We want to sell a six-axis picking arm to warehouses that fill orders piece by piece. It takes single items out of totes beside a conveyor. It ships complete with a suction tool and a pedestal that stands over the conveyor. Plan on 3,000 a year. I'd like factory cost at or below 8,000 euros without the controller. That exists already, in its own cabinet: six 200 V servo outputs, 24 V for brakes, a serial encoder bus, one cable to the arm. Average draw has to stay within 1 kW.

The arm is rated 7 kg, tool included, with the load's centre up to 150 mm ahead of the tool face and 100 mm off its axis. Reach is 927 mm to the wrist centre. It must swing through 300 degrees at the base and repeat to 0.05 mm. The three main joints need 280 degrees a second, the next two 450, and the tool's own turn 900. Items weigh up to 0.7 kg, and I want them held at three times their weight. If the tool meets an item early it must give 20 mm and never push harder than 25 N. Halls run from 0 to 45 °C and get hosed down, so the arm itself is IP67. Customers must be able to change the tool's air and sensor lines without opening the arm.

The tool face has the screws and pin of ISO 9409-1-31.5-4-M5, with a 12 H7 bore. The foot takes four M10 on a 160 mm square and sits 600 mm above the floor. The conveyor underneath is 330 mm wide and 470 mm high over everything. Keep the pedestal within 650 x 800 mm of floor, and the whole thing under 120 kg.

## Design

## What the load asks of each joint

The load's centre lies 80 + 150 mm ahead of the wrist centre and 100 mm off axis, so its lever is √(230² + 100²) = 251 mm. That gives 7 × 9.81 × 0.251 = 17 N m at the wrist, or about 18 with the wrist's own weight. With the arm stretched out level, the lever from the shoulder is 445 + 442 + 251 = 1,138 mm, or 78 N m. The links add about 92 N m by estimated masses, so the shoulder must hold 170 N m.

J1 carries no weight, only inertia: about 16 kg m² at full stretch. Its peak of 216 N m gives 13.5 rad/s², which reaches 280 degrees a second in about 0.4 s.

## Where six motors can go

| Choice | Taken | Alternative | Why it loses |
|---|---|---|---|
| Reducers | strain wave | planetary, 1 arcmin play | 0.00029 × 927 = 0.27 mm at the wrist, against 0.05 |
| Shoulder motor | beside the gear, by belt | in line with it | 62 mm of gear + 165 mm of motor, in a 144 mm barrel |
| Lower arm | fork round both barrels | one cheek | the gear's middle holds its input shaft; only a second cheek offers a bore for the harness |
| J6 motor | in the forearm, by belt and bevels | in the wrist head | 39.5 mm lies between the gear's back and the J5 axis; the motor is 81 mm long |
| Tool lines | outside conduit | through the joints | changing them would mean opening the arm |

The J2 and J3 motors sit in the bridge of the lower arm. Belts run in one cheek and wires in the other.

## Torque and speed, axis by axis

Lasting torque is the motor's, through belt and gear at 72 % efficiency. For J2 that is 2.39 × 40/30 × 81 × 0.72 = 186 N m, rated at 185.

| Axis | Needed, N m | Lasting / peak, N m | Motor | Gear | Speed, deg/s |
|---|---|---|---|---|---|
| J1 | inertia only | 82 / 216 | 400 W | hollow, size 32 | 375 |
| J2 | 170 | 185 / 304 | 750 W | cup, size 32 | 315 |
| J3 | 67 | 80 / 137 | 400 W | cup, size 25 | 410 |
| J4 | 18 | 21 / 56 | 150 W | hollow, size 20 | 550 |
| J5 | 18 | 21 / 34 | 150 W | cup, size 17 | 550 |
| J6 | 7 | 10.3 / 16 | 150 W | cup, size 17 | 1,000 |

J6 gets a 30:1 gear. At 50:1, 900 degrees a second means 150 × 50 = 7,500 rpm at its input, and the grease allows 7,300.

Crossed roller bearings carry J1 to J4. At J2 and J3 a 50 x 65 mm ball bearing supports the opposite cheek. J5 has a bearing at each side of its fork. J6 has one four-point bearing round the cup: with J5 bent square, J4's peak loads it with 2 × 56 / 0.057 = 2.0 kN, of 4 kN.

Stiffness and casting, rather than strength, set the forearm tube's wall: J3's peak of 137 N m on its 104/96 mm section (30,300 mm³) gives 4.5 MPa.

## A stop that gives way once

J1 runs 170 degrees each way. Just beyond, a soft stainless dog on the turret meets a block on the base. An overrun at full speed and stretch carries about ½ × 16 × 6.5² = 340 J. The dog's 11 x 12 mm tongue is meant to bend and absorb it before block or screws fail, and is then replaced. It falls short: its 12 × 11²/4 = 363 mm³ bends at about 218 N m, taking 600 MPa, and slips over the block after some 70 degrees, so it absorbs about 260 J. A stouter or longer tongue must be worked out, with block and screws to match, and then tested.

## A lance that vacuum can't pull in

The suction tube slides 25 mm against a 0.38 N/mm spring, from 8 N fitted to 17.5 N pushed home. If vacuum acted on the whole 20 mm tube, 314 mm² × 0.09 N/mm² = 28 N would draw it in. So the moving piston ends in a 10 mm rod, and only that faces the vacuum chamber: 7 N at most, less than the spring's 8 N. A screw in a slot stops the stroke at both ends and keeps the tube from turning.

## Wires through turning joints

The harness rises through J1's 36 mm gear bore, leaves by the hollow J2 trunnion, enters the elbow by the J3 trunnion and runs forward in a tube through J4. No wire of this harness crosses J5 or J6. At J1, 335 mm of free length takes 170 degrees, about 510 degrees a metre. One thick jacketed cable won't bear that, so the wires are loose, fine-stranded and greased; only the encoders' data pair is a thin screened cable.

The tool's hose and sensor lead run outside in a 25.5 mm conduit, over a guide ring, the belt cover and a bar above the forearm. It ends on the wrist, so J6 winds only a short hose and lead.

## Keeping water out

Lip seals close J2, J3, J5 and J6, and an O-ring closes J4. J1 has only its gear's own seal, over a drained well; its maker must say whether that bears a metre of water, or J1 needs a lip seal too. Cast covers sit on 1.5 mm foam, held at 1.0 mm by a pad round each screw. From 0 to 45 °C, nitrile and EPDM do, without dearer rubbers.

## How 3,000 a year shapes the pieces

The links are closed hollows. Milling them from solid in halves would not fit 8,000 euros an arm, and pressure die casting would wash out their sand cores. So they are gravity die cast, with 1 to 1.5 degrees of draft and 1.5 mm of stock on machined faces. The covers are open shells and suit pressure die casting. Iron links would weigh 2.7 times as much, and the J2 motor, already at 170 of 185 N m, would have to grow.

| Pieces | Material | Process |
|---|---|---|
| Base, turret, lower arm, elbow, forearm tube, forearm, support cheek, wrist | A356 | gravity die cast, machined |
| Five covers | A380 | pressure die cast, rims faced |
| Gaskets | foam, nitrile | die cut |
| Input shafts, output hubs, ring nut, trunnions | C45 | turned, milled; running seats ground |
| J2 and J3 bearing sleeves, J4 drive shaft, J1 pulley | 7075-T6 | turned, milled |
| Gear spacers, lance barrel, adapter | 6061-T6 | turned, milled |
| Tool flange, lance piston | 303 stainless | turned, milled |
| Motor plates, base plates | S235 | laser cut, tapped |
| Harness stays, plug bridge | DC01 | laser cut, most of them bent |
| Pedestal | S235 | laser cut, sawn, welded |

Motors, reducers, bearings, belts, most pulleys, bevels, connectors, ejector and suction cup are bought.

## Assembly and service

1. The J1 gear goes into the turret, and both onto the base, screwed from below.
2. The J2 and J3 gears go into their barrels. The lower arm slides over each barrel; a bearing sleeve and a trunnion, pushed in from outside, centre it.
3. Motors go in on slotted plates, which tension the belts.
4. The J4 gear, bulkhead, forearm tube and forearm follow. The wrist goes in with its J6 gear built, and a bolted cheek closes its fork.
5. The elbow's harness went in with the bulkhead; the other lengths and the covers follow, then the arm is pinned and bolted to the pedestal and takes lance and conduit.

The harness parts at inline plugs in the base, the lower arm and the elbow, so each length is changed alone.

## Check against the brief

| Target | Verdict |
|---|---|
| 7 kg, 150 mm ahead, 100 mm off axis | not shown: J2's 170 of 185 N m rests on estimated link masses and leaves out motor heat in a closed arm at 45 °C; work out both, and enlarge the motor if it falls short |
| Reach 927 mm | met: 40 + 445 + √(440² + 40²) = 927 |
| Swing 300 degrees | met: 340 |
| Speeds 280 / 450 / 900 | met: 315 / 550 / 1,000 at the slowest joint of each group |
| Repeat to 0.05 mm | to be tested |
| Hold 0.7 kg three times over | met: 20.6 N needed, cup rated 24 N |
| Give 20 mm, push under 25 N | 25 mm met; about 20 N with the tube's weight, seal friction and impact to be tested |
| IP67; 0 to 45 °C | to be tested, and with a hose's jet too, since IP67 covers dust and immersion but no jets |
| 1 kW average | to be tested; motor ratings add up to 2 kW, so it depends on the duty |
| Lines changed from outside | met: hose and lead run outside all the way |
| Tool face, foot, 600 mm height | met: four M5 and a 5 mm pin on 31.5 mm, 12 mm bore (H7 to go on the drawing); four M10 on 160 mm square; deck at 600 mm |
| Conveyor 330 x 470 mm | met: 367 mm between feet, 530 mm under the apron |
| Floor 650 x 800 mm | met: 575 x 687 |
| Under 120 kg | met: 101 kg, estimated |
| 8,000 euros | not costed; served by castings, one encoder an axis, belts, and three equal wrist motors |

Trade-offs, and what they leave open:

- At full stretch J2, J3 and J5 exceed their gears' rated torque (170 against 153 N m at J2). That costs life if held for long; the life over a picking cycle has to be worked out, and the gears enlarged if it's too short.
- The brakes act through the belts, so a torn belt frees its axis, and the arm or its tool can drop on someone. So the manual allows the arm only in fenced cells whose gate stops it, and a prop comes in the box, to go under arm and tool before anyone reaches beneath them. The prop has still to be sized for their weight, and the model lacks it. Whether the warehouses can take a fence is a question for the buyer.
- The inner harness is a wear part; a twisting test must set when it's changed.
- The wrist motors are a special short build; a common 115 mm servo won't fit across the forearm.
- J2 to J6 have only software limits. A control fault could drive J2 or J3 past theirs and bring the arm down on someone. The fence keeps people clear, but both joints also need hard stops before release, and that need is missed. Still to be worked out are the overrun's energy at each joint, with the arm's fall and the motor's push added; dogs that absorb it, and seats in the castings that bear them; and shorter ranges to make room, since at J2's forward end the bridge all but touches J1's dog. The model has neither these hard stops nor the shorter ranges.
- With the lance on, the controller must stop J5 at 80 degrees from straight where it folds toward the dress bar, since lance or brackets meet the bar at 90; the model still lets it run to 135. At the ends of the ranges the conduit bends tightly, which suits setting up only; picking stays within 30 degrees either way at J4, and between straight and 90 degrees down at J5.

design.py (build123d, millimetres) builds the pieces and their assembly, and ends with product, the parts list, where each made piece names the folder of its shop programs. Its other words: bodies: what moves as one, the first standing still; joins: how the copies of a body hold; joints: a tree, each at 0 in the pose drawn; stops: copies that meet at the end of a range; couples: gears, screws, belts and cables; springs: their two ends; order: each copy with the way it comes from, and how far; show: about six seconds of the product at work; stands: false if it is held, hung or bolted down; mounted: what a wall, door or bench holds; yearly: how many are made in a year; spec: the ratings, loads, sizes and flows of such a product; drives: what moves each axis; tools: tool points with their payload; harnesses: wires and cables with their ends, holds and runs, cut to length. Part 1 of 6:

FILE: design.py
"""Six-axis piece picking arm, 7 kg, 927 mm, with its suction lance, dress pack and pedestal."""

import math
from functools import cache
from typing import NamedTuple

from build123d import *


# ---------------------------------------------------------------- axes
DECK = 600  # pedestal top above the floor
SHOULDER_X, SHOULDER_Z = 40, 330
ARM_LENGTH = 445
ELBOW_OFFSET = 40
FOREARM_LENGTH = 440
FLANGE_X = 80
POSE = {"J1": 0, "J2": 29, "J3": -45, "J4": 0, "J5": -16, "J6": 0}  # from lower arm upright, forearm level
RANGE = {"J1": (-170, 170), "J2": (-65, 145), "J3": (-70, 190), "J4": (-190, 190), "J5": (-135, 135), "J6": (-360, 360)}

# ---------------------------------------------------------------- castings and covers
# An outline is a list of circles (u, v, radius), anticlockwise, joined by tangents; a negative radius is a hollow.
WALL = 5
COVER_WALL, FOREARM_COVER_WALL = 3, 1.8
DRAFT, STOCK = 1.5, 1.5
SLOPE = math.tan(math.radians(DRAFT))
GASKET, GASKET_FITTED = 0.6, 0.5  # nitrile, under the steel plates
FOAM, FOAM_FITTED, STOP_PAD = 1.5, 1, 2.6  # self-adhesive foam on the covers; a pad round each screw, so much wider than it, sets the squeeze

FOOT, FOOT_CORNER, FOOT_HEIGHT, FOOT_BOLTS = 194, 17, 14, 160
BASE_HEIGHT, BASE_RADIUS, BASE_WAIST = 196, 83, 174
BASE_REAR, PORT_WIDTH, PORT_TOP = -99, 124, 186
SCOOP = (58, 62, 14)  # inner corner and radius of the four bolt scoops
DATUM_PAD, FOOT_EARTH = 100, (0.8 - FOOT / 2, -70, FOOT_HEIGHT / 2)
# J1's stop is a dog of soft stainless steel. Its tongue bends in an overrun, before the block or the screws give way; it is then replaced.
STOP_FACE, STOP_Z, STOP_DOG, STOP_TONGUE, STOP_SCREW_Y, STOP_BLOCK = 84.5, 219, (46, 20, 12), (11, 32), 14.5, 15  # the dog: width, height, thickness; its tongue: width, reach
STOP_TOP, STOP_SLOT = STOP_Z + STOP_DOG[1] / 2, STOP_DOG[0] + 0.4

SKIRT_RADIUS, SKIRT_BOTTOM, SKIRT_TOP = 82, 197, 250
BARREL_HALF, TURRET_BARREL, ELBOW_BARREL = 72, 63, 54
NECK = [(240, -80, 80, 53, 50), (270, -80, 82, 52, 47), (298, -74, 88, 52, 40), (328, -58, 88, 51, 32), (350, -36, 80, 50, 26), (366, -6, 70, 48, 22)]  # z, rear, front, half width, corner
TURRET_PAD_Y, TURRET_PAD_Z, TURRET_PAD_PITCH = 84, SHOULDER_Z - 96, 25

ARM_OUTLINE = [(0, 0, 65), (133, 132, -120), (213, 277, -200), (0, ARM_LENGTH, 54), (115, 315, 200), (165, 95, 250)]
FORK_HALF, ARM_HALF, SHANK_X = 75, 97.5, -36
BRIDGE_BOTTOM, BRIDGE_TOP, BRIDGE_ROUND = 90, 268, 55
BRIDGE_RIB, CHEEK_LUG = (6, 264, 7), (0, ARM_LENGTH - 63, 6.5, 67.5)  # front, top, half width; x, z, radius and face
CHEEK_EDGE = [(0, 11), (1, 6), (4, 1.5), (10, -2)]  # from the fork's inner face: height, inset
ARM_CROWN = [(0, 0), (4, 0.6), (8, 3), (12, 9), (15, 18), (16.2, 25), (16.5, 30)]  # height, inset

ELBOW_REAR, ELBOW_FRONT, ELBOW_TOP = -58, 69.5, 102
ELBOW_ROWS = [(ELBOW_REAR, -66, 92, 62, 55, 40, 41), (-30, -60, 95, 63, 55, 41, 42), (5, -45, 96, 63, 55, 43, 44), (40, -23, 95, 57, 54, 47, 48), (60, -14, 94, 54, 53, 51, 50)]  # x, bottom, top, half widths and corners below and above
ELBOW_COVER_ROWS = [(0, *ELBOW_ROWS[0][1:]), (14, -63, 86, 60, 52, 39, 40), (28, -51, 74, 55, 46, 36, 36), (40, -30, 56, 43, 36, 29, 29), (46.5, -9, 38, 27, 23, 18, 18), (49, 8, 23, 9, 8, 6, 6)]
ELBOW_FLANK, ELBOW_BACK = 150, 100  # radii of the arcs between the corners: at the sides, and below and above
ELBOW_PADS_X, ELBOW_PADS_Y, ELBOW_PAD, ELBOW_PLUG_X, COLLAR_SCREW = (-40, 12), 40, 9, -14, (63, 0, 94.2)
COLLAR_RIB = (COLLAR_SCREW[0] - 5.5, 78)  # rear face and underside of the rib that the collar's thread runs into

TUBE_START, TUBE_SEAM, TUBE_END, TUBE_RADIUS = 70.5, 102, 170, 52
FOREARM_HALF, FOREARM_KNEE, NOSE_RADIUS = 43, 345, 38
FOREARM_FLAT = 184  # where the side faces begin
FOREARM_COVER = [(198, -20, 12), (240, -18, 30), (FOREARM_KNEE, -18, 30), (FOREARM_LENGTH, 0, 34.5), (FOREARM_KNEE, 18, 30), (240, 18, 30), (198, 20, 12)]
FOREARM_CROWN = [(0, 0), (4, 0.6), (7, 2.2), (9.2, 5), (10, 9)]
SLOT_HALF, BOSS_HALF, BOSS_RADIUS, SLOT_ROOT = 35.5, 24, 35.5, 387

WRIST_HALF, WRIST_RADIUS, WRIST_NECK = 23, 35, 31
HEAD_RADIUS, HEAD_BACK, HEAD_FRONT = 34.5, 37.5, 69.5
WRIST_CAP, CAP_BOSS, CAP_JACKS = 3, (65, 5.5), [(-12.5, 31), (12.5, -31)]  # thickness at the ears; diameter and height of the round; jacking threads
EAR_Y, EAR_Z, EAR_RADIUS = 20.5, 29, 4.5

FROM_BASE = (Align.CENTER, Align.CENTER, Align.MIN)
FROM_TOP = (Align.CENTER, Align.CENTER, Align.MAX)

PLUS_X, MINUS_X, PLUS_Y, MINUS_Y, PLUS_Z, MINUS_Z = (1, 0, 0), (-1, 0, 0), (0, 1, 0), (0, -1, 0), (0, 0, 1), (0, 0, -1)
CENTRE, J2_CENTRE, J3_CENTRE, J4_CENTRE, WRIST_CENTRE = (0, 0), (SHOULDER_X, SHOULDER_Z), (0, ARM_LENGTH), (0, ELBOW_OFFSET), (FOREARM_LENGTH, 0)

# ---------------------------------------------------------------- fasteners and fits
# Cap screws are class 12.9. Screws are set in liquid thread lock, which also seals the holes that go through a wall; the earth screws
# are dry, with captive toothed washers, and none of them goes through a wall;
# pipe threads, the metal joints between links and gears, and the gaps behind the support cheek and under the wrist cap get liquid gasket. Neither is drawn
# Seals, caps, keys and dowels bring their own oversize, and are drawn at the size of their seats
G1_8 = 9.73
PITCH = {3: 0.5, 4: 0.7, 5: 0.8, 6: 1, 8: 1.25, G1_8: 0.907, 10: 1.5, 12: 1, 50: 1}  # M12 and M50 are fine pitch
CLEARANCE = {3: 3.4, 4: 4.5, 5: 5.5, 6: 6.6, 8: 9}
CAP_HEAD = {3: (5.5, 2.5), 4: (7, 3), 5: (8.5, 4), 6: (10, 5), 8: (13, 6), 10: (16, 8)}  # ISO 4762: diameter, key
BUTTON_HEAD = {3: (5.7, 1.65, 2), 4: (7.6, 2.2, 2.5), 5: (9.5, 2.75, 3)}  # ISO 7380: diameter, height, key
BEARINGS = {"695": (5, 13, 4), "686": (6, 13, 5), "6001": (12, 28, 8), "6002": (15, 32, 9), "6702": (15, 21, 4), "6804": (20, 32, 7), "6808": (40, 52, 7), "6710": (50, 62, 6), "6810": (50, 65, 7),
            "KA020": (50.8, 63.5, 6.35)}  # the last has four-point contact; it carries the flange alone, so it is preloaded
LEAD_IN, REAM_RELIEF, EDGE_BREAK = 0.4, 0.6, 0.4
TIGHT, EASY = 0.005, 0.01  # a journal is so much over its bearing's bore where it is pressed, and so much under where it slides; the radial bearings are 2RS with C3 play
SLIP = 0.03  # a pilot is so much under its bore
BOND = 0.1  # play of a bonded seat
FLAT = 0.5  # depth of a shaft's flat
KEY_DEPTH, KEY_LENGTH = {3: 1.8, 4: 2.5, 5: 3}, {3: 12, 4: 12, 5: 14}  # DIN 6885; the depth is in the shaft
CAP_GAP = 0.3  # the wrist cap stands so far off the head, and bears only on its bearing's ring
SHIM, BEVEL_SHIM, CHEEK_SHIM = 0.5, (6, 8), (40, 44)  # each is chosen at assembly, from 0.1 to 1.2 in steps of 0.05
PLUG_LENGTH = 8  # DIN 906, G1/8

# An axis is at zero when a 4 mm gauge pin passes the holes of both its links; at J6 it stands in the cap and fills a notch in the flange
HOMING_PIN = 4
J1_HOMING, ARM_HOMING, J4_HOMING_X, J5_HOMING, J6_HOMING = (84, 26.5), (-25, -40), 80.5, (-30.5, 0), 29.5


class Holes(NamedTuple):
    kind: str  # drill, tap, ream, bore (a fit) or pocket
    d: float
    depth: float
    out: tuple
    at: list
    through: bool = False


class Turned(NamedTuple):
    start: float
    outside: list  # (diameter, z of its end)
    inside: list = []
    lead_in: float = LEAD_IN
    ramp: int = -1  # the outside step that ends in a 30 degree cone, for a seal's lip to ride up


# ---------------------------------------------------------------- drives
class Frame(NamedTuple):
    """A servo motor's flange size, and the slotted plate that it sits on."""
    side: float
    pilot: float
    bolts: float
    screw: int
    flange: float
    shaft: float
    shaft_length: float
    key: int
    belt: float  # from the flange to the middle of the belt
    rotor: float
    sockets: tuple  # face and half pitch of the two sockets
    plate: float
    ears: tuple  # half pitch of the plate's screws along and across the slots


FRAME_60 = Frame(60, 50, 70, 5, 6, 14, 25.5, 5, 19, 36, (20, 8.5), 5, (13, 36.5))
FRAME_40 = Frame(40, 30, 46, 3, 5, 8, 13, 3, 8.75, 23, (12, 6), 3, (6.5, 27.5))
SLOT_TRAVEL = 2


class Motor(NamedTuple):
    watts: int
    torque: float
    brake_torque: float
    frame: Frame
    lengths: tuple  # stator, brake, encoder
    grams: tuple  # stator, rotor, brake, encoder


MOTOR_750 = Motor(750, 2.39, 2.5, FRAME_60, (110, 33, 22), (1250, 650, 420, 70))
MOTOR_400 = Motor(400, 1.27, 1.3, FRAME_60, (60, 30, 22), (720, 350, 380, 70))
MOTOR_150 = Motor(150, 0.48, 0.5, FRAME_40, (49, 18, 14), (285, 130, 130, 25))  # the short build for robot wrists, with thin brake and flat encoder; 17.5 kPa in the air gap


class Profile(NamedTuple):
    """A timing belt's tooth form and its pulleys."""
    pitch: int
    width: float
    back: float
    land: float  # under the pitch line
    groove: tuple  # width, depth
    face: float
    rim: float


HTD_5M = Profile(5, 9, 1.1, 0.57, (3, 2.2), 11, 1)
HTD_3M = Profile(3, 6, 0.8, 0.38, (1.9, 1.3), 6.9, 0.8)


class Belt(NamedTuple):
    profile: Profile
    small: int
    large: int
    teeth: int

    def radius(self, teeth):
        return teeth * self.profile.pitch / (2 * math.pi)

    @property
    def span(self):
        free = self.profile.pitch * (self.teeth - (self.small + self.large) / 2)
        return (free + math.sqrt(free**2 - 8 * self.radius(self.large - self.small) ** 2)) / 4


J1_BELT, J2_BELT, J3_BELT = Belt(HTD_5M, 20, 36, 52), Belt(HTD_5M, 30, 40, 92), Belt(HTD_5M, 24, 26, 117)
J4_BELT, J5_BELT, J6_BELT = Belt(HTD_3M, 32, 40, 72), Belt(HTD_3M, 32, 40, 130), Belt(HTD_3M, 20, 40, 159)


class HollowUnit(NamedTuple):
    """A closed strain wave reducer with a hollow shaft; its flange seats on z = 0."""
    size: int
    ratio: int
    torque: int
    flange: float
    thick: float
    screws: tuple  # circle, count, size
    body: float
    depth: float
    face: float
    output: float
    output_screws: tuple
    bore: float
    shaft: float
    end: float
    end_z: float
    end_screws: tuple
    grams: tuple

    @property
    def end_side(self):
        """1 if the input shaft ends beyond the output, -1 if behind the housing."""
        return 1 if self.end_z > 0 else -1


J1_UNIT = HollowUnit(32, 50, 76, 147, 11, (132, 12, 5), 115, 32.5, 25, 97, (72, 12, 5), 36, 44, 54, 41, (45, 6, 4), (3060, 900, 400))
J4_UNIT = HollowUnit(20, 50, 25, 95, 8, (84, 12, 3), 74, 25.5, 19, 62, (46, 8, 4), 21, 26, 34, -31.5, (27.5, 6, 3), (938, 276, 120))
OUTPUT_PILOT = 2


class CupGear(NamedTuple):
    """A strain wave cup set on its crossed roller bearing or its hub; the output face is z = 0 and all else lies below."""
    size: int
    ratio: int
    torque: int
    spline: tuple  # circular spline: diameter, width
    screws: tuple  # through bearing, spacer and spline: circle, count, size
    screw_lengths: tuple  # into the housing, and of the two that hold the stack together on the bench
    cup: float  # from the cup's boss to the spline
    boss: tuple  # diameter, thickness, bore
    boss_screws: tuple
    hub: tuple  # wave generator: diameter, length beyond the spline, bore
    bearing: tuple  # diameter, width
    output: float
    output_screws: tuple
    recess: tuple  # in the output face: diameter, depth
    grams: tuple  # spline, cup, wave generator, outer ring, inner ring

    @property
    def spline_z(self):
        return -self.bearing[1] - self.cup

    @property
    def seat_z(self):
        return self.spline_z - self.spline[1]


# The cup sets are full-length catalogue sizes, J2's in the high-torque grade. The crossed roller bearings are ordered to these sizes,
# each with a pilot for its cup's bore
J2_GEAR = CupGear(32, 80, 153, (110, 14), (100, 12, 5), (65, 50), 23.8, (52, 6.8, 26), (40, 8, 8), (31.4, 6.2, 14), (112, 24), 80, (66, 8, 6), (50, 14), (445, 178, 267, 710, 590))
J3_GEAR = CupGear(25, 80, 63, (85, 10), (75, 12, 4), (55, 45), 21.8, (40, 5.3, 20), (30, 8, 6), (25.1, 5.2, 11), (88, 20), 62, (50, 8, 5), (38, 12), (210, 84, 126, 375, 300))
WRIST_GEAR = CupGear(17, 50, 16, (60, 8), (54, 16, 3), (16,), 16.5, (27.2, 3, 15), (21.5, 10, 3), (12, 0, 6), (54.5, 8), 42, (37, 12, 3), (0, 0), (70, 24, 56))
J5_GEAR = WRIST_GEAR._replace(bearing=(44, 4.5), output=44)  # on a plain hub: the wrist has a bearing in each cheek
J6_GEAR = WRIST_GEAR._replace(ratio=30, torque=8.8)  # at 50 to 1 its input would pass the 7300 rpm that grease allows
RING_STEP = 2  # the inner ring stands so far proud of the outer
CLAMP_RING, GREASE_COVER_SEAT = 3, 8
OUTPUT_SEALS = {"J2": (J2_GEAR.output, 88, 4), "J3": (J3_GEAR.output, 66.5, 3)}  # bore, outside, width
WRIST_SEAL, CHEEK_SEAL = (55, 63, 5), (45, 52, 4)
CAM_DISH, CAM_HUB, END_FLOAT = (19, 3), 6, 0.3  # the wrist's wave generators: recess in the back, length of the hub; play of their shafts' tips


class InputShaft(NamedTuple):
    gear: CupGear
    belt: Belt
    bearing: str
    seal: tuple
    end: int  # under the pulley; its keyway passes clear of the seal's lip
    keys: tuple  # in the wave generator, and in the pulley
    washer: tuple  # screw, diameter, thickness


J2_INPUT = InputShaft(J2_GEAR, J2_BELT, "6002", (15, 26, 7), 13, (5, 5), (5, 20, 1.5))
J3_INPUT = InputShaft(J3_GEAR, J3_BELT, "6001", (12, 22, 7), 10, (4, 3), (4, 16, 1.5))
PULLEY_RECESS, PULLEY_HUB = 4.5, 15  # the hub is so much over the bore

BEVEL_MODULE, BEVEL_WHEEL, BEVEL_PINION, BEVEL_FACE = 0.8, 40, 20, 5.5

# ---------------------------------------------------------------- inside the links
J1_OUTPUT_Z = 186  # the reducer stands on its output, and its housing turns with the turret
J1_FLANGE_Z, TURRET_RING = J1_OUTPUT_Z + J1_UNIT.face, 10
J1_BACK_Z, J1_BACK_SCREWS = J1_FLANGE_Z + J1_UNIT.depth, (70, 2, 5)
J1_BELT_Z = 149
J1_LEDGE_Z = J1_BELT_Z - FRAME_60.belt + FRAME_60.plate
J1_MOTOR = (-J1_BELT.span, 0)
BASE_DECK_Z, BOTTOM_SEAT, PLATE = 175, 7, 4
PORT_OUTLINE = [(-PORT_WIDTH / 2 + 12, 20, 12), (PORT_WIDTH / 2 - 12, 20, 12), (23.5, PORT_TOP - 36, 36), (-23.5, PORT_TOP - 36, 36)]
PORT_RIM, BOTTOM_RIM = 9, 11
HATCH, HATCH_RIM, HATCH_THICK = (-78, 16, -37.5, 37.5), 8.5, 3  # blanks the bottom cable exit; narrowed to pass the rim of the base
LOCATING_HOLE, PIN_HOLES = (-60, 85), [(66, 85), (-66, -85)]
DECK_PIN, DECK_PIN_SEAT, DIAMOND_HEAD = (6, 16), 10, (5.95, 1.2, 4)  # a round and a diamond pin locate the foot; its head: diameter, land, width
CONNECTOR_Z, CONNECTOR_SCREWS, USER_ROW_Z, USER_PITCH = 55, (41.5, 16), 112, 20  # size 10B housing: holes 83 x 32
BASE_BOARD_AT, BASE_BOARD = (48, 0), (40, 70)
LUG_Z, LUG_HEIGHT, BASE_STAY_SCREWS, BASE_EARTH_SCREWS = 22, 9, [(0, -72), (0, -62)], [(-6, 71), (6, 71)]
SLEEVE_FLANGE, SLEEVE_LENGTH = (60, 2), 106
CABLE_HOLE = 56
RIB_Y, RIB_THICK, RIB_SCREWS = -17, 11, (17, (55, 92, 129))  # a rib in the turret holds the earth screw and the two of the harness stay, all in sight through the trunnion: radius, angles

OUTPUT_Y, CHEEK_SEAT, CHEEK_DECK, HUB_FLANGE = 74, 83, 80.4, 5
J2_MOTOR = (SHANK_X, math.sqrt(J2_BELT.span**2 - SHANK_X**2))
J3_MOTOR = (SHANK_X, ARM_LENGTH - math.sqrt(J3_BELT.span**2 - SHANK_X**2))
TRUNNION_SEAL, TRUNNION_BORE, TRUNNION_FLOAT, TRUNNION_FLANGE, TRUNNION_SCREWS = (52, 72, 8), 42, 0.4, 76, (64, 6, 5)
TRUNNION_END = BARREL_HALF - TRUNNION_SEAL[2] - BEARINGS["6810"][2]
ARM_BOARD_AT, ARM_BOARD, ARM_BOSS_Y = (-21, 318), (30, 72), 87
ARM_TIES = [(-22, 72), (-62, 276), (-38, 380)]
TIE_REACH = 9  # from a tie mount's screw to its tie
BASE_PORTS = {"J1": (0, -20), "J2": (0, -8), "J3": (0, 4), "J4": (-8, 21), "J5": (8, 21)}  # headers on the two boards
ARM_PORTS = {f"J{k + 1}": (0, 10 * k - 25) for k in range(6)}
ENCODER_NETS = ("+5V", "GND", "VBAT", "GND", "PS+", "PS-")  # the fourth pin takes the data pair's screen
BOARD_THICK, BOARD_EDGE, BOARD_SPACER = 1.6, 4, 5

J4_SEAT = 85
J4_OUTPUT_X, TUBE_WEB_X, TUBE_FLANGE_X = J4_SEAT + J4_UNIT.face, 111, 157
BULKHEAD_X, BULKHEAD_THICK = -50, 8
BULKHEAD_SCREWS = [(-49, -27), (49, -27), (40, 58), (-40, 58)]
J4_MOTOR = (-12, ELBOW_OFFSET - math.sqrt(J4_BELT.span**2 - 12**2))
J4_BELT_X = BULKHEAD_X - BULKHEAD_THICK - FRAME_40.belt
BULKHEAD_WINDOW, ELBOW_STAY_AT, USER_STAY_AT = (-32, 41, 11), (-32, 21), (-22, 56)
PLUG_BRIDGE_SCREWS, PLUG_BRIDGE_HEIGHT = [(43, -5), (34.5, -5)], 18
CABLE_TUBE, CABLE_TUBE_END = (15, 1), -78
J4_RING, J4_GROOVE, J4_LINER = (90, 2.5), (91.6, 72, 3.2), (96, 99, 7)  # a greased O-ring in the nose runs in a liner in the tube; its groove: diameter, start, width
USER_PAD, USER_TILT = (-91, 76), 42  # socket pad on the elbow cover: x, z; degrees above the rearward line

FOREARM_PILOT, FOREARM_WEB_X, FOREARM_ROOM = (66, 3), 180, 32
FOREARM_SCREWS = [(y, side * z) for side in (-1, 1) for y, z in ((-15, 37), (0, 40), (15, 37))]
FOREARM_STAY_AT = FOREARM_SCREWS[4]
J5_MOTOR, J6_MOTOR, WRIST_MOTOR_Y = (FOREARM_LENGTH - J5_BELT.span, 0), (FOREARM_LENGTH - J6_BELT.span, 0), 38.5
DRIVER_WAY_X = (332, 355)  # plugged holes in the root of the fork, in line with the screws
CHEEK_START, CHEEK_DOWELS = 335, [(353, -18), (353, 18)]
CHEEK_ROW_X = CHEEK_START + 6
CHEEK_SCREWS = [(x, side * z) for x, z in ((368, 7), (CHEEK_ROW_X, 26), (CHEEK_ROW_X, 38)) for side in (-1, 1)]
J5_OUTPUT_Y, WRIST_WEB_Y, WRIST_BORE, SPIGOT_Y, J5_SPIGOT_BORE = 9.5, 3.5, 47, 12, 45.5
J5_COVER_THICK, CHEEK_BEARING_Y = 3.8, 41.5
J6_OUTPUT_X, PINION_BEARING_X, RETAINER_SCREWS = 72, 29, [(0, -9.6), (0, 9.6)]
J6_BEARING_X, J6_NUT, J6_SLEEVE_BORE = 68, (50, 6.5), 45  # front of the flange's bearing, which lies round the cup; thread and length of its ring nut
J6_BEARING_BACK = J6_BEARING_X - BEARINGS["KA020"][2]
STAY_WIDTH, STAY_THICK, STAY_REACH, LONG_STAY, SHORT_STAY = 12, 2, 14, 60, 30

# ---------------------------------------------------------------- standard faces
FLANGE_D, FLANGE_BOLTS, FLANGE_BORE, FLANGE_PIN = 58, 31.5, 12, 5
FOREARM_PADS, FOREARM_PAD_PITCH = (210, 400), 20

# ---------------------------------------------------------------- lance, dress pack, pedestal
ADAPTER_D, ADAPTER_THICK, BRACKET, BRACKET_HALF, DRESS_THICK = 58, 18, 5, 17, 6
BARREL_D, BARREL_END, LANCE_D, LANCE_WALL, LANCE_END = 35, 195, 20, 2, 440
LANCE_PLATE, BARREL_SPIGOT, BARREL_SCREWS, LANCE_PLATE_SCREWS = 8, 10, (24, 4, 4), (11.5, 21.5)
LANCE_STROKE, PISTON_START, ROD_D, ROD_BORE, ROD_END = 25, 168, 10, 5, 126  # the tube gives way on a spring
LANCE_START, TUBE_SPIGOT = BARREL_END + LANCE_STROKE + 2, LANCE_D - 2 * LANCE_WALL - 0.2  # only the ground piston runs in the bushes; the spigots allow for the drawn tube's bore
TUBE_BUSH, ROD_BUSH, ROD_SEAL, ROD_SEAL_ROOM = (LANCE_D, 23, 15), (ROD_D, 16, 10), (ROD_D, 15, 3), 3.5
LANCE_SPRING = (0.8, 9.5, 18, 69)  # wire, outside, turns, free length: 8 N fitted, 18 N pushed home
BARREL_START, VACUUM_PORT_Z, SENSOR_PORT_Z = ADAPTER_THICK, 120, 120
HOLDER_D, HOLDER_THICK, CUP_D, CUP_HEIGHT = 28, 12, 30, 26
# Ejector bracket and conduit stay hang on a collar on the wrist's head, so J6 turns the lance alone. They pass beside forearm and trumpet when J5 folds
COLLAR_LENGTH, COLLAR_BORE, COLLAR_ARM, COLLAR_REACH, COLLAR_PITCH = 20, 63.5, (24, 9), 118, 18  # the arm: width, thickness; middle and pitch of its two screws
EJECTOR_PATH, EJECTOR_TURN = [(-12, 0), (27, 0), (38, 94), (160, 134)], -30  # the path runs along the middle of the strip
CONDUIT_STAY_PATH, CONDUIT_STAY_TURN, PRONG = [(-12, 0), (22, 0), (100, 140), (100, 173)], 29, 5
STAY_CLIP_ALONG, STAY_CLIP_TURN = 25, 38
EJECTOR_SIZE, EJECTOR_SCREWS = (62, 18, 22), (28, 58)
BAR, BAR_WALL, BAR_Y, BAR_Z, BAR_START, BAR_END = 25, 2, 2.5, 152, -40, 405
BAR_SCREWS, TRAY_SCREWS, BAR_SLEEVE = (-28, 22), (190, 375), (6.4, 10, 25)  # a sleeve on each screw keeps it from crushing the tube
TRAY_THICK, TRAY_RAIL, TRAY_BAY = 4, 23, (290, 172, 64)  # the ejector swings through the bay in its edge: x, y and radius
# A holder and a trumpet carry the conduit along the bar, on its far side, where it clears the lower arm at the end of J3: x, y and turn
HOLDER_AT, TRUMPET_AT = (198, 138, -66), (360, 83, -34)
HOLDER_HEIGHT, HOLDER_RING, HOLDER_SCREWS = 26, (44, 26), [(0, -15), (0, 15)]  # the ring: diameter, length
TRUMPET_D, TRUMPET_ENDS, TRUMPET_FLARE, TRUMPET_SCREWS = 52, (-28, 32), 40, [(-14, 0), (2, 0)]
DRESS_PATH, DRESS_WIDTH = [(-14, 0), *[(ELBOW_PADS_Y + BAR_Y - (BAR + DRESS_THICK) / 2, z) for z in (0, 60)]], (-51, 35)
RING_RADIUS, RING_TUBE, RING_Z, RING_GAP = 92, (16, 1.5), 207, 22
RING_TIE, RING_TIE_RISE = 110, 27  # where the conduit is tied to the ring, and how steeply it climbs there
ARM_CLIPS = [(SHANK_X, 180, 32), (-27, 300, -28)]  # on the belt cover: x, z and turn
CONDUIT_D, CONDUIT_BORE = 25.5, 19  # corrugated polyamide, M25

DECK_THICK, LEG, LEG_WALL, FOOT_PLATE, APRON_DEPTH, APRON_THICK = 15, 90, 4, (160, 12), 55, 8
DECK_REAR, DECK_BAY = -438, (-385, -110, 150)  # the cell's other cables come up through the bay: its front, and its two sides
DECK_CORNERS = [(DECK_REAR, -266), (-322, -266), (-322, -305), (-222, -305), (-222, -228), (105, -128), (105, 322), (DECK_REAR, 322),
                (DECK_REAR, DECK_BAY[2]), (DECK_BAY[0], DECK_BAY[2]), DECK_BAY[:2], (DECK_REAR, DECK_BAY[1])]
UPSTAND_HEIGHT, UPSTAND_THICK, UPSTAND_INSET = 70, 6, 3
LEGS = [(-272, -255), (55, 272), (-360, 272)]
DUCT, DUCT_SLOTS, DUCT_SCREWS = (40, 60, 500), (8, 20), (-190, 190)  # width, depth, length; slot and pitch
PORTAL_AT, PORTAL_SPAN, PORTAL_DEPTH, PORTAL_HEIGHT, PORTAL_THICK = (-372, 76), 284, 78, 144, 4  # the place is the middle of its beam
PORTAL_UPRIGHT, PORTAL_BEAM, PORTAL_ROUND, PORTAL_BEVEL = 54, 36, 10, 16
PORTAL_CLIP, PORTAL_TIE_HOLE, PORTAL_CLIP_TURN = (22, 26), (24, 84), 62  # the holes: from an upright's front edge, and above the deck


# ---------------------------------------------------------------- sketch helpers
def at_x(x):
    """The plane across X; its sketch axes are Y and Z."""
    return Plane.YZ.offset(x)


def at_y(y):
    """The plane across Y; its sketch axes are X and Z, and it faces -Y."""
    return Plane.XZ.offset(-y)


def at_z(z):
    return Plane.XY.offset(z)


def polar(radius, degrees):
    return radius * math.cos(math.radians(degrees)), radius * math.sin(math.radians(degrees))


def bolt_circle(diameter, count, start=0.0, centre=(0, 0)):
    return [(centre[0] + u, centre[1] + v) for u, v in (polar(diameter / 2, start + 360 * k / count) for k in range(count))]


def corners(u0, u1, v0, v1, radius):
    """The outline of a rectangle with round corners."""
    return [(u0 + radius, v0 + radius, radius), (u1 - radius, v0 + radius, radius), (u1 - radius, v1 - radius, radius), (u0 + radius, v1 - radius, radius)]


def arcs(outline, inset=0.0):
    """Start, middle, end and signed radius of each arc of an outline."""
    circles = [(u, v, r - inset) for u, v, r in outline]
    normals = [math.degrees(math.atan2(b[1] - a[1], b[0] - a[0]) - math.acos(round((a[2] - b[2]) / math.dist(a[:2], b[:2]), 12))) for a, b in zip(circles, circles[1:] + circles[:1])]
    found = []
    for k, (u, v, r) in enumerate(circles):
        sweep_angle = (normals[k] - normals[k - 1]) % 360 - (360 if r < 0 else 0)
        found.append((*[(u + du, v + dv) for du, dv in (polar(r, normals[k - 1] + share * sweep_angle) for share in (0, 0.5, 1))], r))
    return found


def contour(plane, outline, inset=0.0):
    """The face inside an outline."""
    bends = arcs(outline, inset)
    with BuildSketch() as sketch:
        with BuildLine():
            for bend, following in zip(bends, bends[1:] + bends[:1]):
                ThreePointArc(*bend[:3])
                if math.dist(bend[2], following[0]) > 0.001:
                    Line(bend[2], following[0])
        make_face()
    return plane * sketch.face()


def polygon(plane, points):
    return plane * Face(Wire.make_polygon(points))


def half_section(points):
    """A (radius, z) profile to revolve about Z."""
    return polygon(Plane.XZ, points)


def disc(plane, diameter, centre=(0, 0)):
    return plane * Pos(*centre) * Face(Wire.make_circle(diameter / 2))


def oblong(length, width, centre=(0, 0), upright=False):
    du, dv = (0, (length - width) / 2) if upright else ((length - width) / 2, 0)
    return [(centre[0] - du, centre[1] - dv, width / 2), (centre[0] + du, centre[1] + dv, width / 2)]


def on_x(x, points):
    return [(x, u, v) for u, v, *_ in points]


def on_y(y, points):
    return [(u, y, v) for u, v, *_ in points]


def on_z(z, points):
    return [(u, v, z) for u, v, *_ in points]


def grid(du, dv, centre=(0, 0)):
    return [(centre[0] + su * du, centre[1] + sv * dv) for su in (-1, 1) for sv in (-1, 1)]


def rim_points(outline, inset, near):
    """Screw places at an even distance from an outline: u, v and the way out, in degrees."""
    edge, found = contour(Plane.XY, outline).outer_wire(), []
    for point in near:
        outer = edge.closest_points(Vector(point))[0]
        way = (outer - Vector(point)).normalized()
        found.append((round(outer.X - inset * way.X, 1), round(outer.Y - inset * way.Y, 1), math.degrees(math.atan2(way.Y, way.X))))
    return found


def lobe(u, v, degrees, radius, length=14):
    """The outline of a boss or notch that runs out to the wall."""
    du, dv = polar(length, degrees)
    return [(u, v, radius), (u + du, v + dv, radius + 1)]


def stepped(start, steps, sign, lead_in=LEAD_IN, ramp=-1):
    """Corners (radius, z) of a run of (diameter, end) steps; sign is 1 outside and -1 in a bore. Proud edges get a lead-in."""
    points, radii = [], [d / 2 for d, _ in steps]
    for k, (z0, z1) in enumerate(zip([start] + [z for _, z in steps], [z for _, z in steps])):
        r = radii[k]
        proud = [not 0 <= j < len(steps) or sign * (r - radii[j]) > lead_in + 0.2 for j in (k - 1, k + 1)]
        points += [(r - sign * lead_in, z0), (r, z0 + lead_in)] if proud[0] else [(r, z0)]
        if k == ramp:
            points += [(r, z1 - (r - radii[k + 1]) / math.tan(math.radians(30)))]
        else:
            points += [(r, z1 - lead_in), (r - sign * lead_in, z1)] if proud[1] else [(r, z1)]
    return points


def turned_section(shape):
    inside = stepped(shape.start, shape.inside, -1) if shape.inside else [(0, shape.start), (0, shape.outside[-1][1])]
    return half_section(stepped(shape.start, shape.outside, 1, shape.lead_in, shape.ramp) + inside[::-1])


def bearing_seat(name):
    """Bore and depth of a bearing's seat in aluminium: M7."""
    _, outside, width = BEARINGS[name]
    return outside - (0.02 if outside > 40 else 0.012 if outside > 20 else 0.008), width


def ream_drill(diameter):
    return round(diameter - 0.2, 1) if diameter < 13 else round(diameter) - 0.5


def cut_holes(*groups):
    """Cuts groups of holes out of the part that is being built."""
    cutters = []
    for holes in groups:
        r, depth = holes.d / 2, holes.depth
        wall = [(r + LEAD_IN, 0), (r, -LEAD_IN)] if holes.kind in ("bore", "ream") else [(r, 0)]
        wall += [(r, -depth)]
        if holes.kind in ("tap", "ream") and not holes.through:
            core, spare = (holes.d - PITCH[holes.d], 1.6 * PITCH[holes.d]) if holes.kind == "tap" else (ream_drill(holes.d), REAM_RELIEF)
            wall += [(core / 2, -depth), (core / 2, -depth - spare)]
        with BuildPart(mode=Mode.PRIVATE) as cutter:
            revolve(half_section([(0, 0), *wall, (0, wall[-1][1])]), Axis.Z)
        cutters += [cutter.part.moved(Plane(point, z_dir=holes.out).location) for point in holes.at]
    add(cutters, mode=Mode.SUBTRACT)


def cylinder(diameter, z0, z1, mode=Mode.ADD):
    extrude(disc(at_z(z0), diameter), amount=z1 - z0, mode=mode)


def along_y(outline, y0, y1, mode=Mode.ADD):
    """Extrudes an outline, or one circle, from y0 to y1."""
    face = contour(at_y(y0), outline) if len(outline) > 1 else disc(at_y(y0), 2 * outline[0][2], outline[0][:2])
    extrude(face, amount=y1 - y0, dir=PLUS_Y, mode=mode)


def along_x(outline, x0, x1, mode=Mode.ADD):
    face = contour(at_x(x0), outline) if len(outline) > 1 else disc(at_x(x0), 2 * outline[0][2], outline[0][:2])
    extrude(face, amount=x1 - x0, dir=PLUS_X, mode=mode)


def along_z(outline, z0, z1, mode=Mode.ADD):
    extrude(contour(at_z(z0), outline), amount=z1 - z0, dir=PLUS_Z, mode=mode)


def inset_by(outline, inset):
    return [(u, v, r - inset) for u, v, r in outline]


# ---------------------------------------------------------------- outer shapes of the links
# With "wall" these give the room inside; with "stock" the machined faces stand out as they are cast.
@cache
def base_flare(wall=0.0):
    """Square at the foot, round at the top, scooped for the four bolts."""
    half, top = FOOT / 2 - 1 - wall, BASE_RADIUS - wall
    with BuildPart() as flare:
        loft([contour(at_z(FOOT_HEIGHT - 2), corners(-half, half, -half, half, 28 - wall)),
              contour(at_z(BASE_WAIST), corners(-top - 0.6, top + 0.6, -top - 0.6, top + 0.6, top - 0.4)),
              contour(at_z(BASE_HEIGHT + 2), corners(-top, top, -top, top, top - 1))], ruled=True)
        for sx in (-1, 1):
            for sy in (-1, 1):
                scoop = corners(*sorted((sx * SCOOP[0], sx * 140)), *sorted((sy * SCOOP[1], sy * 140)), SCOOP[2])
                loft([contour(at_z(0), scoop, 2 - wall), contour(at_z(BASE_WAIST), scoop, -1.2 - wall)], mode=Mode.SUBTRACT)
    return flare.part


@cache
def base_skin(stock=0.0):
    with BuildPart() as base:
        foot = corners(-FOOT / 2, FOOT / 2, -FOOT / 2, FOOT / 2, FOOT_CORNER)
        loft([contour(at_z(-stock), foot, -stock * SLOPE), contour(at_z(FOOT_HEIGHT), foot, FOOT_HEIGHT * SLOPE)])
        add(base_flare())
        housing = [(u, -20, r + 0.7) for u, _, r in PORT_OUTLINE[:2]] + PORT_OUTLINE[2:]  # connector housing
        along_x(housing, BASE_REAR - stock, -40)
        for pad in (corners(80, DATUM_PAD + STOCK, -26, 26, 3), corners(-26, 26, -DATUM_PAD - STOCK, -80, 3)):  # reference pads
            loft([contour(at_z(-stock), pad, -stock * SLOPE), contour(at_z(10), pad, 10 * SLOPE)])
        stop = corners(BASE_REAR + 0.5, -78, -STOP_BLOCK / 2, STOP_BLOCK / 2, 2)  # J1 stop block
        loft([contour(at_z(PORT_TOP - 6), stop), contour(at_z(BASE_HEIGHT + 2), stop, 0.5)])
        along_z(corners(75, J1_HOMING[0] + 5, J1_HOMING[1] - 6, J1_HOMING[1] + 6, 3), PORT_TOP - 16, PORT_TOP)  # homing lug, below the sweep of the stop dog
        split(bisect_by=at_z(-stock), keep=Keep.TOP)
        split(bisect_by=at_z(BASE_HEIGHT + stock), keep=Keep.BOTTOM)
        if not stock:
            split(bisect_by=at_x(DATUM_PAD), keep=Keep.BOTTOM)
            split(bisect_by=at_y(-DATUM_PAD), keep=Keep.BOTTOM)
    return base.part


def neck_outline(rear, front, half, corner):
    """With a slight ridge on the parting."""
    side = half - corner
    x0, x1, ease = rear + corner, front - corner, 3 * SLOPE * side
    return [(x0, 0, corner), (x0 + ease, -side, corner), (x1 - ease, -side, corner), (x1, 0, corner), (x1 - ease, side, corner), (x0 + ease, side, corner)]


@cache
def turret_neck(wall=0.0):
    with BuildPart() as neck:
        loft([contour(at_z(z - wall * (z > SHOULDER_Z - 10) * 0.7), neck_outline(*row), wall) for z, *row in NECK])
    return neck.part


def barrel(radius, half, centre=(0, 0)):
    """A joint's barrel along Y, drafted both ways from the parting."""
    with BuildPart() as drum:
        end = radius - half * math.tan(math.radians(1))
        revolve(polygon(Plane.XY, [(0, -half), (-end, -half), (-radius, 0), (-end, half), (0, half)]), Axis.Y)
    return drum.part.moved(Pos(centre[0], 0, centre[1]))


def drafted(outline, half, slope=SLOPE):
    """Sections of an outline that is drawn both ways along Y from the parting."""
    return [contour(at_y(y), outline, abs(y) * slope) for y in (-half, 0, half)]


@cache
def turret_skin(stock=0.0):
    with BuildPart() as turret:
        revolve(polygon(Plane.YZ, [(0, SKIRT_BOTTOM - stock), (SKIRT_RADIUS, SKIRT_BOTTOM - stock), (SKIRT_RADIUS, SKIRT_TOP - 3), (0, SKIRT_TOP + 9)]), Axis.Z)
        fillet(turret.edges().filter_by(GeomType.CIRCLE).sort_by(Axis.Z)[-1], 5)
        add(turret_neck())
        add(barrel(TURRET_BARREL, BARREL_HALF + stock, (SHOULDER_X, SHOULDER_Z)))
        loft(drafted(corners(68, STOP_FACE + 4.5, SKIRT_BOTTOM - 6, STOP_TOP, 3), 30), ruled=True)  # seat of the stop dog
        split(bisect_by=at_z(SKIRT_BOTTOM - stock), keep=Keep.TOP)
        for side in (-1, 1):  # accessory pads
            pad = oblong(46, 20, (0, TURRET_PAD_Z))
            loft([contour(at_y(side * 70), pad, -1), contour(at_y(side * (TURRET_PAD_Y + stock)), pad)])
    return turret.part


@cache
def fork_gap(wall=0.0):
    """The two windows of the lower arm: between the cheeks, above and below the bridge."""
    with BuildPart() as bridge:
        sections = []
        for degrees in (-78, -60, -40, -20, 0, 20, 40, 60, 78):
            rise, across = polar(BRIDGE_ROUND - wall, degrees)
            ease = 1 - math.cos(math.radians(degrees))
            half, corner = FORK_HALF + 1 + 14 * ease + wall, 28 + 22 * ease + wall
            low, high = BRIDGE_BOTTOM + BRIDGE_ROUND - rise, BRIDGE_TOP - BRIDGE_ROUND + rise
            with BuildLine(at_x(SHANK_X + across), mode=Mode.PRIVATE) as edge:
                ThreePointArc((half, high + half), (0, high), (-half, high + half))
                Polyline((-half, high + half), (-110, high + half), (-110, low - corner), (-half, low - corner))
                RadiusArc((-half, low - corner), (corner - half, low), corner)
                Line((corner - half, low), (half - corner, low))
                RadiusArc((half - corner, low), (half, low - corner), corner)
                Polyline((half, low - corner), (110, low - corner), (110, high + half), (half, high + half))
            sections.append(Face(Wire(edge.line.edges())))
        loft(sections)
    with BuildPart() as gap:
        with Locations((0, 0, ARM_LENGTH / 2)):
            Box(260, 2 * (FORK_HALF + wall + 9), ARM_LENGTH + 200)
        for side in (-1, 1):
            loft([contour(at_y(side * (FORK_HALF + wall + height)), ARM_OUTLINE, wall + inset * (0.5 if wall else 1)) for height, inset in CHEEK_EDGE], mode=Mode.SUBTRACT)
        add(bridge.part, mode=Mode.SUBTRACT)
        if not wall:
            front, top, half = BRIDGE_RIB
            loft([contour(at_y(y), corners(SHANK_X, front, top - 50, top, 14), inset) for y, inset in ((-2 * half, 7), (-half, 0), (half, 0), (2 * half, 7))], ruled=True, mode=Mode.SUBTRACT)
            along_y([CHEEK_LUG[:3]], -CHEEK_LUG[3], -FORK_HALF - 1, Mode.SUBTRACT)
    return gap.part


def arm_sections(half, inset=0.0):
    return [contour(at_y(y), ARM_OUTLINE, inset + (abs(y) - ARM_HALF) * math.tan(math.radians(1))) for y in (-half, 0, half)]


@cache
def lower_arm_skin(stock=0.0):
    with BuildPart() as arm:
        loft(arm_sections(ARM_HALF + stock), ruled=True)
        add(fork_gap(), mode=Mode.SUBTRACT)
        for gear, centre in ARM_HUBS:  # faces for the gears' outputs
            along_y([(*centre, gear.output_screws[0] / 2 + 5)], OUTPUT_Y - stock, FORK_HALF + 1)
    return arm.part


def crown(outline, rows, wall=0.0):
    """Sections of a domed cover that lies on z = 0, or of the room under it."""
    last = len(rows) - 1
    return [contour(at_z(height - wall * min(1, 1.4 * k / last) - (0.5 if wall and not k else 0)), outline, inset + wall * (1 - k / last) ** 0.7) for k, (height, inset) in enumerate(rows)]


def bulge(a, b, radius):
    """The circle that joins two corners of an outline in one convex arc."""
    span, to_a, to_b = math.dist(a[:2], b[:2]), radius - a[2], radius - b[2]
    du, dv = polar(to_a, math.degrees(math.atan2(b[1] - a[1], b[0] - a[0]) + math.acos((span**2 + to_a**2 - to_b**2) / (2 * span * to_a))))
    return a[0] + du, a[1] + dv, radius


def elbow_outline(bottom, top, low_half, top_half, low_corner, top_corner):
    """An egg of eight arcs, narrower at the top."""
    low, high = low_half - low_corner, top_half - top_corner
    z0, z1 = bottom + low_corner, top - top_corner
    rounds = [(low, z0, low_corner), (high, z1, top_corner), (-high, z1, top_corner), (-low, z0, low_corner)]
    return [circle for a, b, radius in zip(rounds, rounds[1:] + rounds[:1], (ELBOW_FLANK, ELBOW_BACK) * 2) for circle in (a, bulge(a, b, radius))]


ELBOW_RIM = elbow_outline(*ELBOW_ROWS[0][1:])


@cache
def elbow_body(wall=0.0):
    with BuildPart() as body:
        loft([contour(at_x(x), elbow_outline(*row), wall) for x, *row in ELBOW_ROWS])
    return body.part


@cache
def elbow_skin(stock=0.0):
    with BuildPart() as elbow:
        add(elbow_body())
        add(barrel(ELBOW_BARREL, BARREL_HALF + stock))
        extrude(disc(at_x(52), 2 * TUBE_RADIUS + 6, J4_CENTRE), amount=ELBOW_FRONT - 52 + stock)  # collar at J4
        along_x([(*J4_CENTRE, J4_UNIT.flange / 2)], ELBOW_FRONT, J4_SEAT + stock)  # nose inside the forearm tube
        for x in ELBOW_PADS_X:  # accessory pads
            along_z([(x, -ELBOW_PADS_Y, ELBOW_PAD), (x + 1, 0, ELBOW_PAD), (x, ELBOW_PADS_Y, ELBOW_PAD), (x - 1, 0, ELBOW_PAD)], 60, ELBOW_TOP + 2 * STOCK)
        reach, ridge = ELBOW_PADS_Y + ELBOW_PAD + 1, ELBOW_TOP + STOCK  # they are cast with a ridge on the parting line
        eaves = ridge - 0.4 * SLOPE * reach
        roof = [(-reach, eaves), (0, ridge), (reach, eaves), (reach, ridge + 10), (-reach, ridge + 10)]
        extrude(polygon(at_x(0), roof), amount=ELBOW_FRONT, both=True, mode=Mode.SUBTRACT)
        extrude(disc(at_z(86), 20, (ELBOW_PLUG_X, 0)), amount=ELBOW_TOP + STOCK - 86)  # boss of the leak test plug
        if stock:
            extrude(contour(at_x(ELBOW_REAR), ELBOW_RIM), amount=stock, dir=(-1, 0, 0))
        else:
            split(bisect_by=at_z(ELBOW_TOP), keep=Keep.BOTTOM)
    return elbow.part


@cache
def elbow_dome(wall=0.0):
    """The rear cover lies on z = 0; its y is the elbow's height."""
    last = len(ELBOW_COVER_ROWS) - 1
    with BuildPart() as dome:
        loft([contour(at_z(z - wall * (k / last) - (0.5 if wall and not k else 0)), elbow_outline(*row), wall * (1 - 0.7 * (k / last) ** 2)) for k, (z, *row) in enumerate(ELBOW_COVER_ROWS)])
    return dome.part


FOREARM_SIDE = [(150, -12, 40), (FOREARM_KNEE, -12, 40), (FOREARM_LENGTH, 0, NOSE_RADIUS), (FOREARM_KNEE, 12, 40), (150, 12, 40)]


@cache
def forearm_body(wall=0.0, stock=0.0):
    """Round at the tube, square along the motors, tapering to the nose."""
    half = TUBE_RADIUS + 0.3
    with BuildPart() as body:
        edge = [(0, 0), (33, 0.7), (FOREARM_HALF + 3, 3.8)]  # y, inset
        loft([contour(at_y(y), FOREARM_SIDE, inset + wall) for y, inset in [(-y, inset) for y, inset in edge[:0:-1]] + edge], ruled=True)
        rounds = [(TUBE_END - 3, half - 0.6, half - 1.2), (TUBE_END + 6, half - 0.6, half - 1.2), (245, half + 1, 12), (FOREARM_LENGTH + 60, half + 1, 12)]  # x, half size, corner
        loft([contour(at_x(x), corners(-size, size, -size, size, corner), wall) for x, size, corner in rounds], ruled=True, mode=Mode.INTERSECT)
        split(bisect_by=at_x(TUBE_END - stock), keep=Keep.TOP)
        for side in (-1, 1):  # faces for the covers
            cast, face = side * (FOREARM_HALF + STOCK), side * (FOREARM_HALF + stock)
            ramp = [(FOREARM_FLAT - 8, cast + side * 16)] + [(FOREARM_FLAT, cast)] * (not stock)
            extrude(polygon(Plane.XY, [(FOREARM_FLAT, face), (520, face), (520, cast + side * 16), *ramp]), amount=60, both=True, mode=Mode.SUBTRACT)
    return body.part


def wrist_boss(side, stock):
    return [disc(at_y(side * y), 2 * radius, WRIST_CENTRE) for y, radius in ((BOSS_HALF - stock, BOSS_RADIUS), (SLOT_HALF, BOSS_RADIUS + 0.5))]


def wrist_spigot(side, name, stock):
    """Sections of the journal that one of the wrist's bearings slides onto."""
    return [disc(at_y(side * y), BEARINGS[name][0] - EASY + share * stock, WRIST_CENTRE) for y, share in ((BOSS_HALF, 2.4), (SPIGOT_Y - stock, 2))]


@cache
def wrist_slot(stock):
    """The V that the wrist's head swings into, 135 degrees each way, less the boss of the J5 gear."""
    with BuildPart() as slot:
        extrude(polygon(at_y(SLOT_HALF), [(SLOT_ROOT - 4, 4), (SLOT_ROOT - 4, -4), (SLOT_ROOT - 70, -70), (520, -70), (520, 70), (SLOT_ROOT - 70, 70)]), amount=100, dir=MINUS_Y)
        loft(wrist_boss(1, stock), mode=Mode.SUBTRACT)
    return slot.part


HEAD_OUTLINE = [circle for sy, sz in ((1, 1), (-1, 1), (-1, -1), (1, -1)) for circle in ((0, 0, HEAD_RADIUS), (sy * EAR_Y, sz * EAR_Z, EAR_RADIUS))]

@cache
def wrist_skin(stock=0.0):
    with BuildPart() as wrist:
        extrude(contour(at_x(HEAD_BACK - 2), HEAD_OUTLINE), amount=HEAD_FRONT + stock - HEAD_BACK + 2, dir=(1, 0, 0))
        revolve(polygon(Plane.XY, [(HEAD_BACK - 1, 0), (HEAD_BACK, 32.5), (HEAD_BACK + 24, 42), (FLANGE_X, 42), (FLANGE_X, 0)]), Axis.X, mode=Mode.INTERSECT)
        loft(drafted(corners(0, HEAD_BACK + 16, -WRIST_NECK, WRIST_NECK, 4), WRIST_HALF - 1), ruled=True)  # neck
        add(barrel(WRIST_RADIUS, WRIST_HALF + stock))
    return wrist.part


# ---------------------------------------------------------------- base
def ring(screws, centre=CENTRE):
    """Places of a ring of screws, half a step off the axes."""
    return bolt_circle(screws[0], screws[1], 180 / screws[1], centre)


def quarter_turns(points):
    return [(*polar(math.hypot(u, v), math.degrees(math.atan2(v, u)) + turn), *rest) for turn in (0, 90, 180, 270) for u, v, *rest in points]


BOTTOM_OUTLINE = quarter_turns([(76, -36, 14), (76, 36, 14), (58, 58, -8)])
BOTTOM_SCREWS = quarter_turns([(84.5, -32), (84.5, 32)])
HATCH_OUTLINE = HATCH_SCREWS = corners(*HATCH, 5)
HATCH_OPENING = inset_by(corners(*HATCH, HATCH_RIM + 12), HATCH_RIM)
PORT_SCREWS = rim_points(PORT_OUTLINE, PORT_RIM / 2, [(side * y, z) for side in (-1, 1) for y, z in ((45, 13), (56, 70), (55, 130), (28, 180))])
FOOT_HOLES = grid(FOOT_BOLTS / 2, FOOT_BOLTS / 2)
BASE_HOLES = [
    Holes("pocket", J1_UNIT.flange - 1, 2.5, PLUS_Z, on_z(BASE_HEIGHT, [CENTRE])),
    Holes("pocket", J1_UNIT.body + 3, BASE_HEIGHT - J1_OUTPUT_Z - OUTPUT_PILOT, PLUS_Z, on_z(BASE_HEIGHT, [CENTRE])),
    Holes("bore", J1_UNIT.output, OUTPUT_PILOT, PLUS_Z, on_z(J1_OUTPUT_Z + OUTPUT_PILOT, [CENTRE])),
    Holes("pocket", CABLE_HOLE, J1_OUTPUT_Z - BASE_DECK_Z, PLUS_Z, on_z(J1_OUTPUT_Z, [CENTRE]), True),
    Holes("drill", CLEARANCE[5], J1_OUTPUT_Z - BASE_DECK_Z, PLUS_Z, on_z(J1_OUTPUT_Z, ring(J1_UNIT.output_screws)), True),
    Holes("ream", HOMING_PIN, 8, PLUS_Z, on_z(PORT_TOP, [J1_HOMING])),
    Holes("tap", 4, LUG_HEIGHT, MINUS_Z, on_z(LUG_Z, BASE_STAY_SCREWS + BASE_EARTH_SCREWS), True),
    Holes("drill", 12, FOOT_HEIGHT, MINUS_Z, on_z(0, FOOT_HOLES), True),
    Holes("ream", 12, 7, MINUS_Z, on_z(0, [LOCATING_HOLE])),
    Holes("ream", DECK_PIN[0] + 0.02, 7, MINUS_Z, on_z(0, PIN_HOLES)),
    Holes("tap", 4, FOOT_HEIGHT - BOTTOM_SEAT, MINUS_Z, on_z(BOTTOM_SEAT, BOTTOM_SCREWS), True),
    Holes("tap", 4, 8, MINUS_X, on_x(BASE_REAR, PORT_SCREWS)),
    Holes("pocket", 11, 1, MINUS_X, on_x(FOOT_EARTH[0] - 1, [FOOT_EARTH[1:]])),
    Holes("tap", 4, 7, MINUS_X, [FOOT_EARTH]),
]
LEDGE_HOLES = Holes("tap", 4, 8.5, MINUS_Z, on_z(J1_LEDGE_Z, grid(*FRAME_60.ears, J1_MOTOR)))
DRAIN = Holes("drill", 4, 27, MINUS_Y, [(0, -BASE_RADIUS - 0.5, J1_OUTPUT_Z + OUTPUT_PILOT + 1.5)])  # of the well round the reducer


@cache
def base_room(stock=0.0):
    with BuildPart() as room:
        add(base_flare(WALL))
        seat = J1_UNIT.output_screws[0] / 2 + 5
        revolve(half_section([(0, FOOT_HEIGHT), (150, FOOT_HEIGHT), (150, BASE_DECK_Z + 8), (75, BASE_DECK_Z + 8), (seat + 12, BASE_DECK_Z + 1), (seat, BASE_DECK_Z + 1), (seat, BASE_DECK_Z - stock), (0, BASE_DECK_Z - stock)]), Axis.Z, mode=Mode.INTERSECT)
        along_x(inset_by(PORT_OUTLINE, PORT_RIM), BASE_REAR - 2 * WALL, -45)
        along_z(inset_by(BOTTOM_OUTLINE, BOTTOM_RIM), -WALL, FOOT_HEIGHT + 1)
        cylinder(CABLE_HOLE - 3, BASE_DECK_Z - WALL, BASE_HEIGHT)
        cylinder(J1_UNIT.body, J1_OUTPUT_Z + OUTPUT_PILOT + STOCK, BASE_HEIGHT + WALL)
        for lug in (corners(-6.5, 6.5, -98, BASE_STAY_SCREWS[1][1] + 6, 4), corners(-12, 12, BASE_EARTH_SCREWS[0][1] - 6, 98, 4)):  # lugs for the harness stay and the earth screws
            along_z(lug, LUG_Z + 1, LUG_Z + LUG_HEIGHT, Mode.SUBTRACT)
        for pair in (BASE_STAY_SCREWS, BASE_EARTH_SCREWS):
            along_z([(*at, 5.5) for at in pair], LUG_Z - stock, LUG_Z + 2, Mode.SUBTRACT)
        for side in (-1, 1):  # ledges for the J1 motor plate
            ledge = sorted((side * 31, side * 95))
            along_z(corners(J1_MOTOR[0] - 24, J1_MOTOR[0] + 21, *ledge, 4), J1_LEDGE_Z + 2, J1_LEDGE_Z + 12, Mode.SUBTRACT)
            along_z(oblong(38, 10, (J1_MOTOR[0], side * FRAME_60.ears[1])), J1_LEDGE_Z - stock, J1_LEDGE_Z + 3, Mode.SUBTRACT)
    return room.part


def make_base():
    with BuildPart() as base:
        add(base_skin())
        add(base_room(), mode=Mode.SUBTRACT)
        along_z(BOTTOM_OUTLINE, 0, BOTTOM_SEAT, Mode.SUBTRACT)
        cut_holes(*BASE_HOLES, LEDGE_HOLES, DRAIN)
    return base.part


# ---------------------------------------------------------------- turret and elbow: the barrels of J2 and J3
def gear_flange_y(gear):
    """The back of the flange that a gear stack is screwed to."""
    return OUTPUT_Y + gear.seat_z - 2 * gear.screws[2] - 2


def grease_bore(gear):
    return gear.screws[0] - gear.screws[2] - 6


def beside(centre, offset):
    return centre[0] + offset[0], centre[1] + offset[1]


def barrel_bores(gear, centre):
    step, seal = OUTPUT_Y + gear.spline_z, TRUNNION_SEAL
    return [Holes("bore", gear.bearing[0], BARREL_HALF - step, PLUS_Y, on_y(BARREL_HALF, [centre])),
            Holes("bore", gear.spline[0], gear.spline[1], PLUS_Y, on_y(step, [centre])),
            Holes("pocket", grease_bore(gear), GREASE_COVER_SEAT, PLUS_Y, on_y(OUTPUT_Y + gear.seat_z, [centre])),
            Holes("bore", seal[1], seal[2], MINUS_Y, on_y(-BARREL_HALF, [centre])),
            Holes("bore", *bearing_seat("6810"), MINUS_Y, on_y(seal[2] - BARREL_HALF, [centre])),
            Holes("ream", HOMING_PIN, 5, MINUS_Y, on_y(-BARREL_HALF, [beside(centre, ARM_HOMING)]))]


def gear_threads(gear, centre):
    seat = OUTPUT_Y + gear.seat_z
    return Holes("tap", gear.screws[2], seat - gear_flange_y(gear), PLUS_Y, on_y(seat, ring(gear.screws, centre)), True)


def barrel_room(gear, radius, centre, stock):
    """Adds a barrel's hollow to the room that is being built: gear housing on +Y, trunnion hub on -Y."""
    back = gear_flange_y(gear)
    along_y([(*centre, radius - WALL - 1)], WALL + 1 - BARREL_HALF, back)
    along_y([(*centre, radius - 4)], back, BARREL_HALF, Mode.SUBTRACT)
    along_y([(*centre, TRUNNION_SEAL[1] / 2 + WALL)], -BARREL_HALF, 3 - TRUNNION_END, Mode.SUBTRACT)
    along_y([(*beside(centre, ARM_HOMING), 8)], -BARREL_HALF, 10 - BARREL_HALF, Mode.SUBTRACT)
    along_y([(*centre, 30.5)], -BARREL_HALF - WALL, 0)
    along_y([(*centre, gear.screws[0] / 2 - 7)], back - 1, BARREL_HALF)
    along_y([(*centre, gear.spline[0] / 2 - 1.5)], OUTPUT_Y + gear.seat_z + stock, BARREL_HALF + WALL)


TURRET_PAD_HOLES = [(side * TURRET_PAD_PITCH / 2, TURRET_PAD_Z) for side in (-1, 1)]
TURRET_EARTH_AT, *TURRET_STAY_SCREWS = [beside(J2_CENTRE, polar(RIB_SCREWS[0], angle)) for angle in RIB_SCREWS[1]]
RIB_THREADS = Holes("tap", 4, RIB_THICK, MINUS_Y, on_y(RIB_Y, [TURRET_EARTH_AT, *TURRET_STAY_SCREWS]), True)
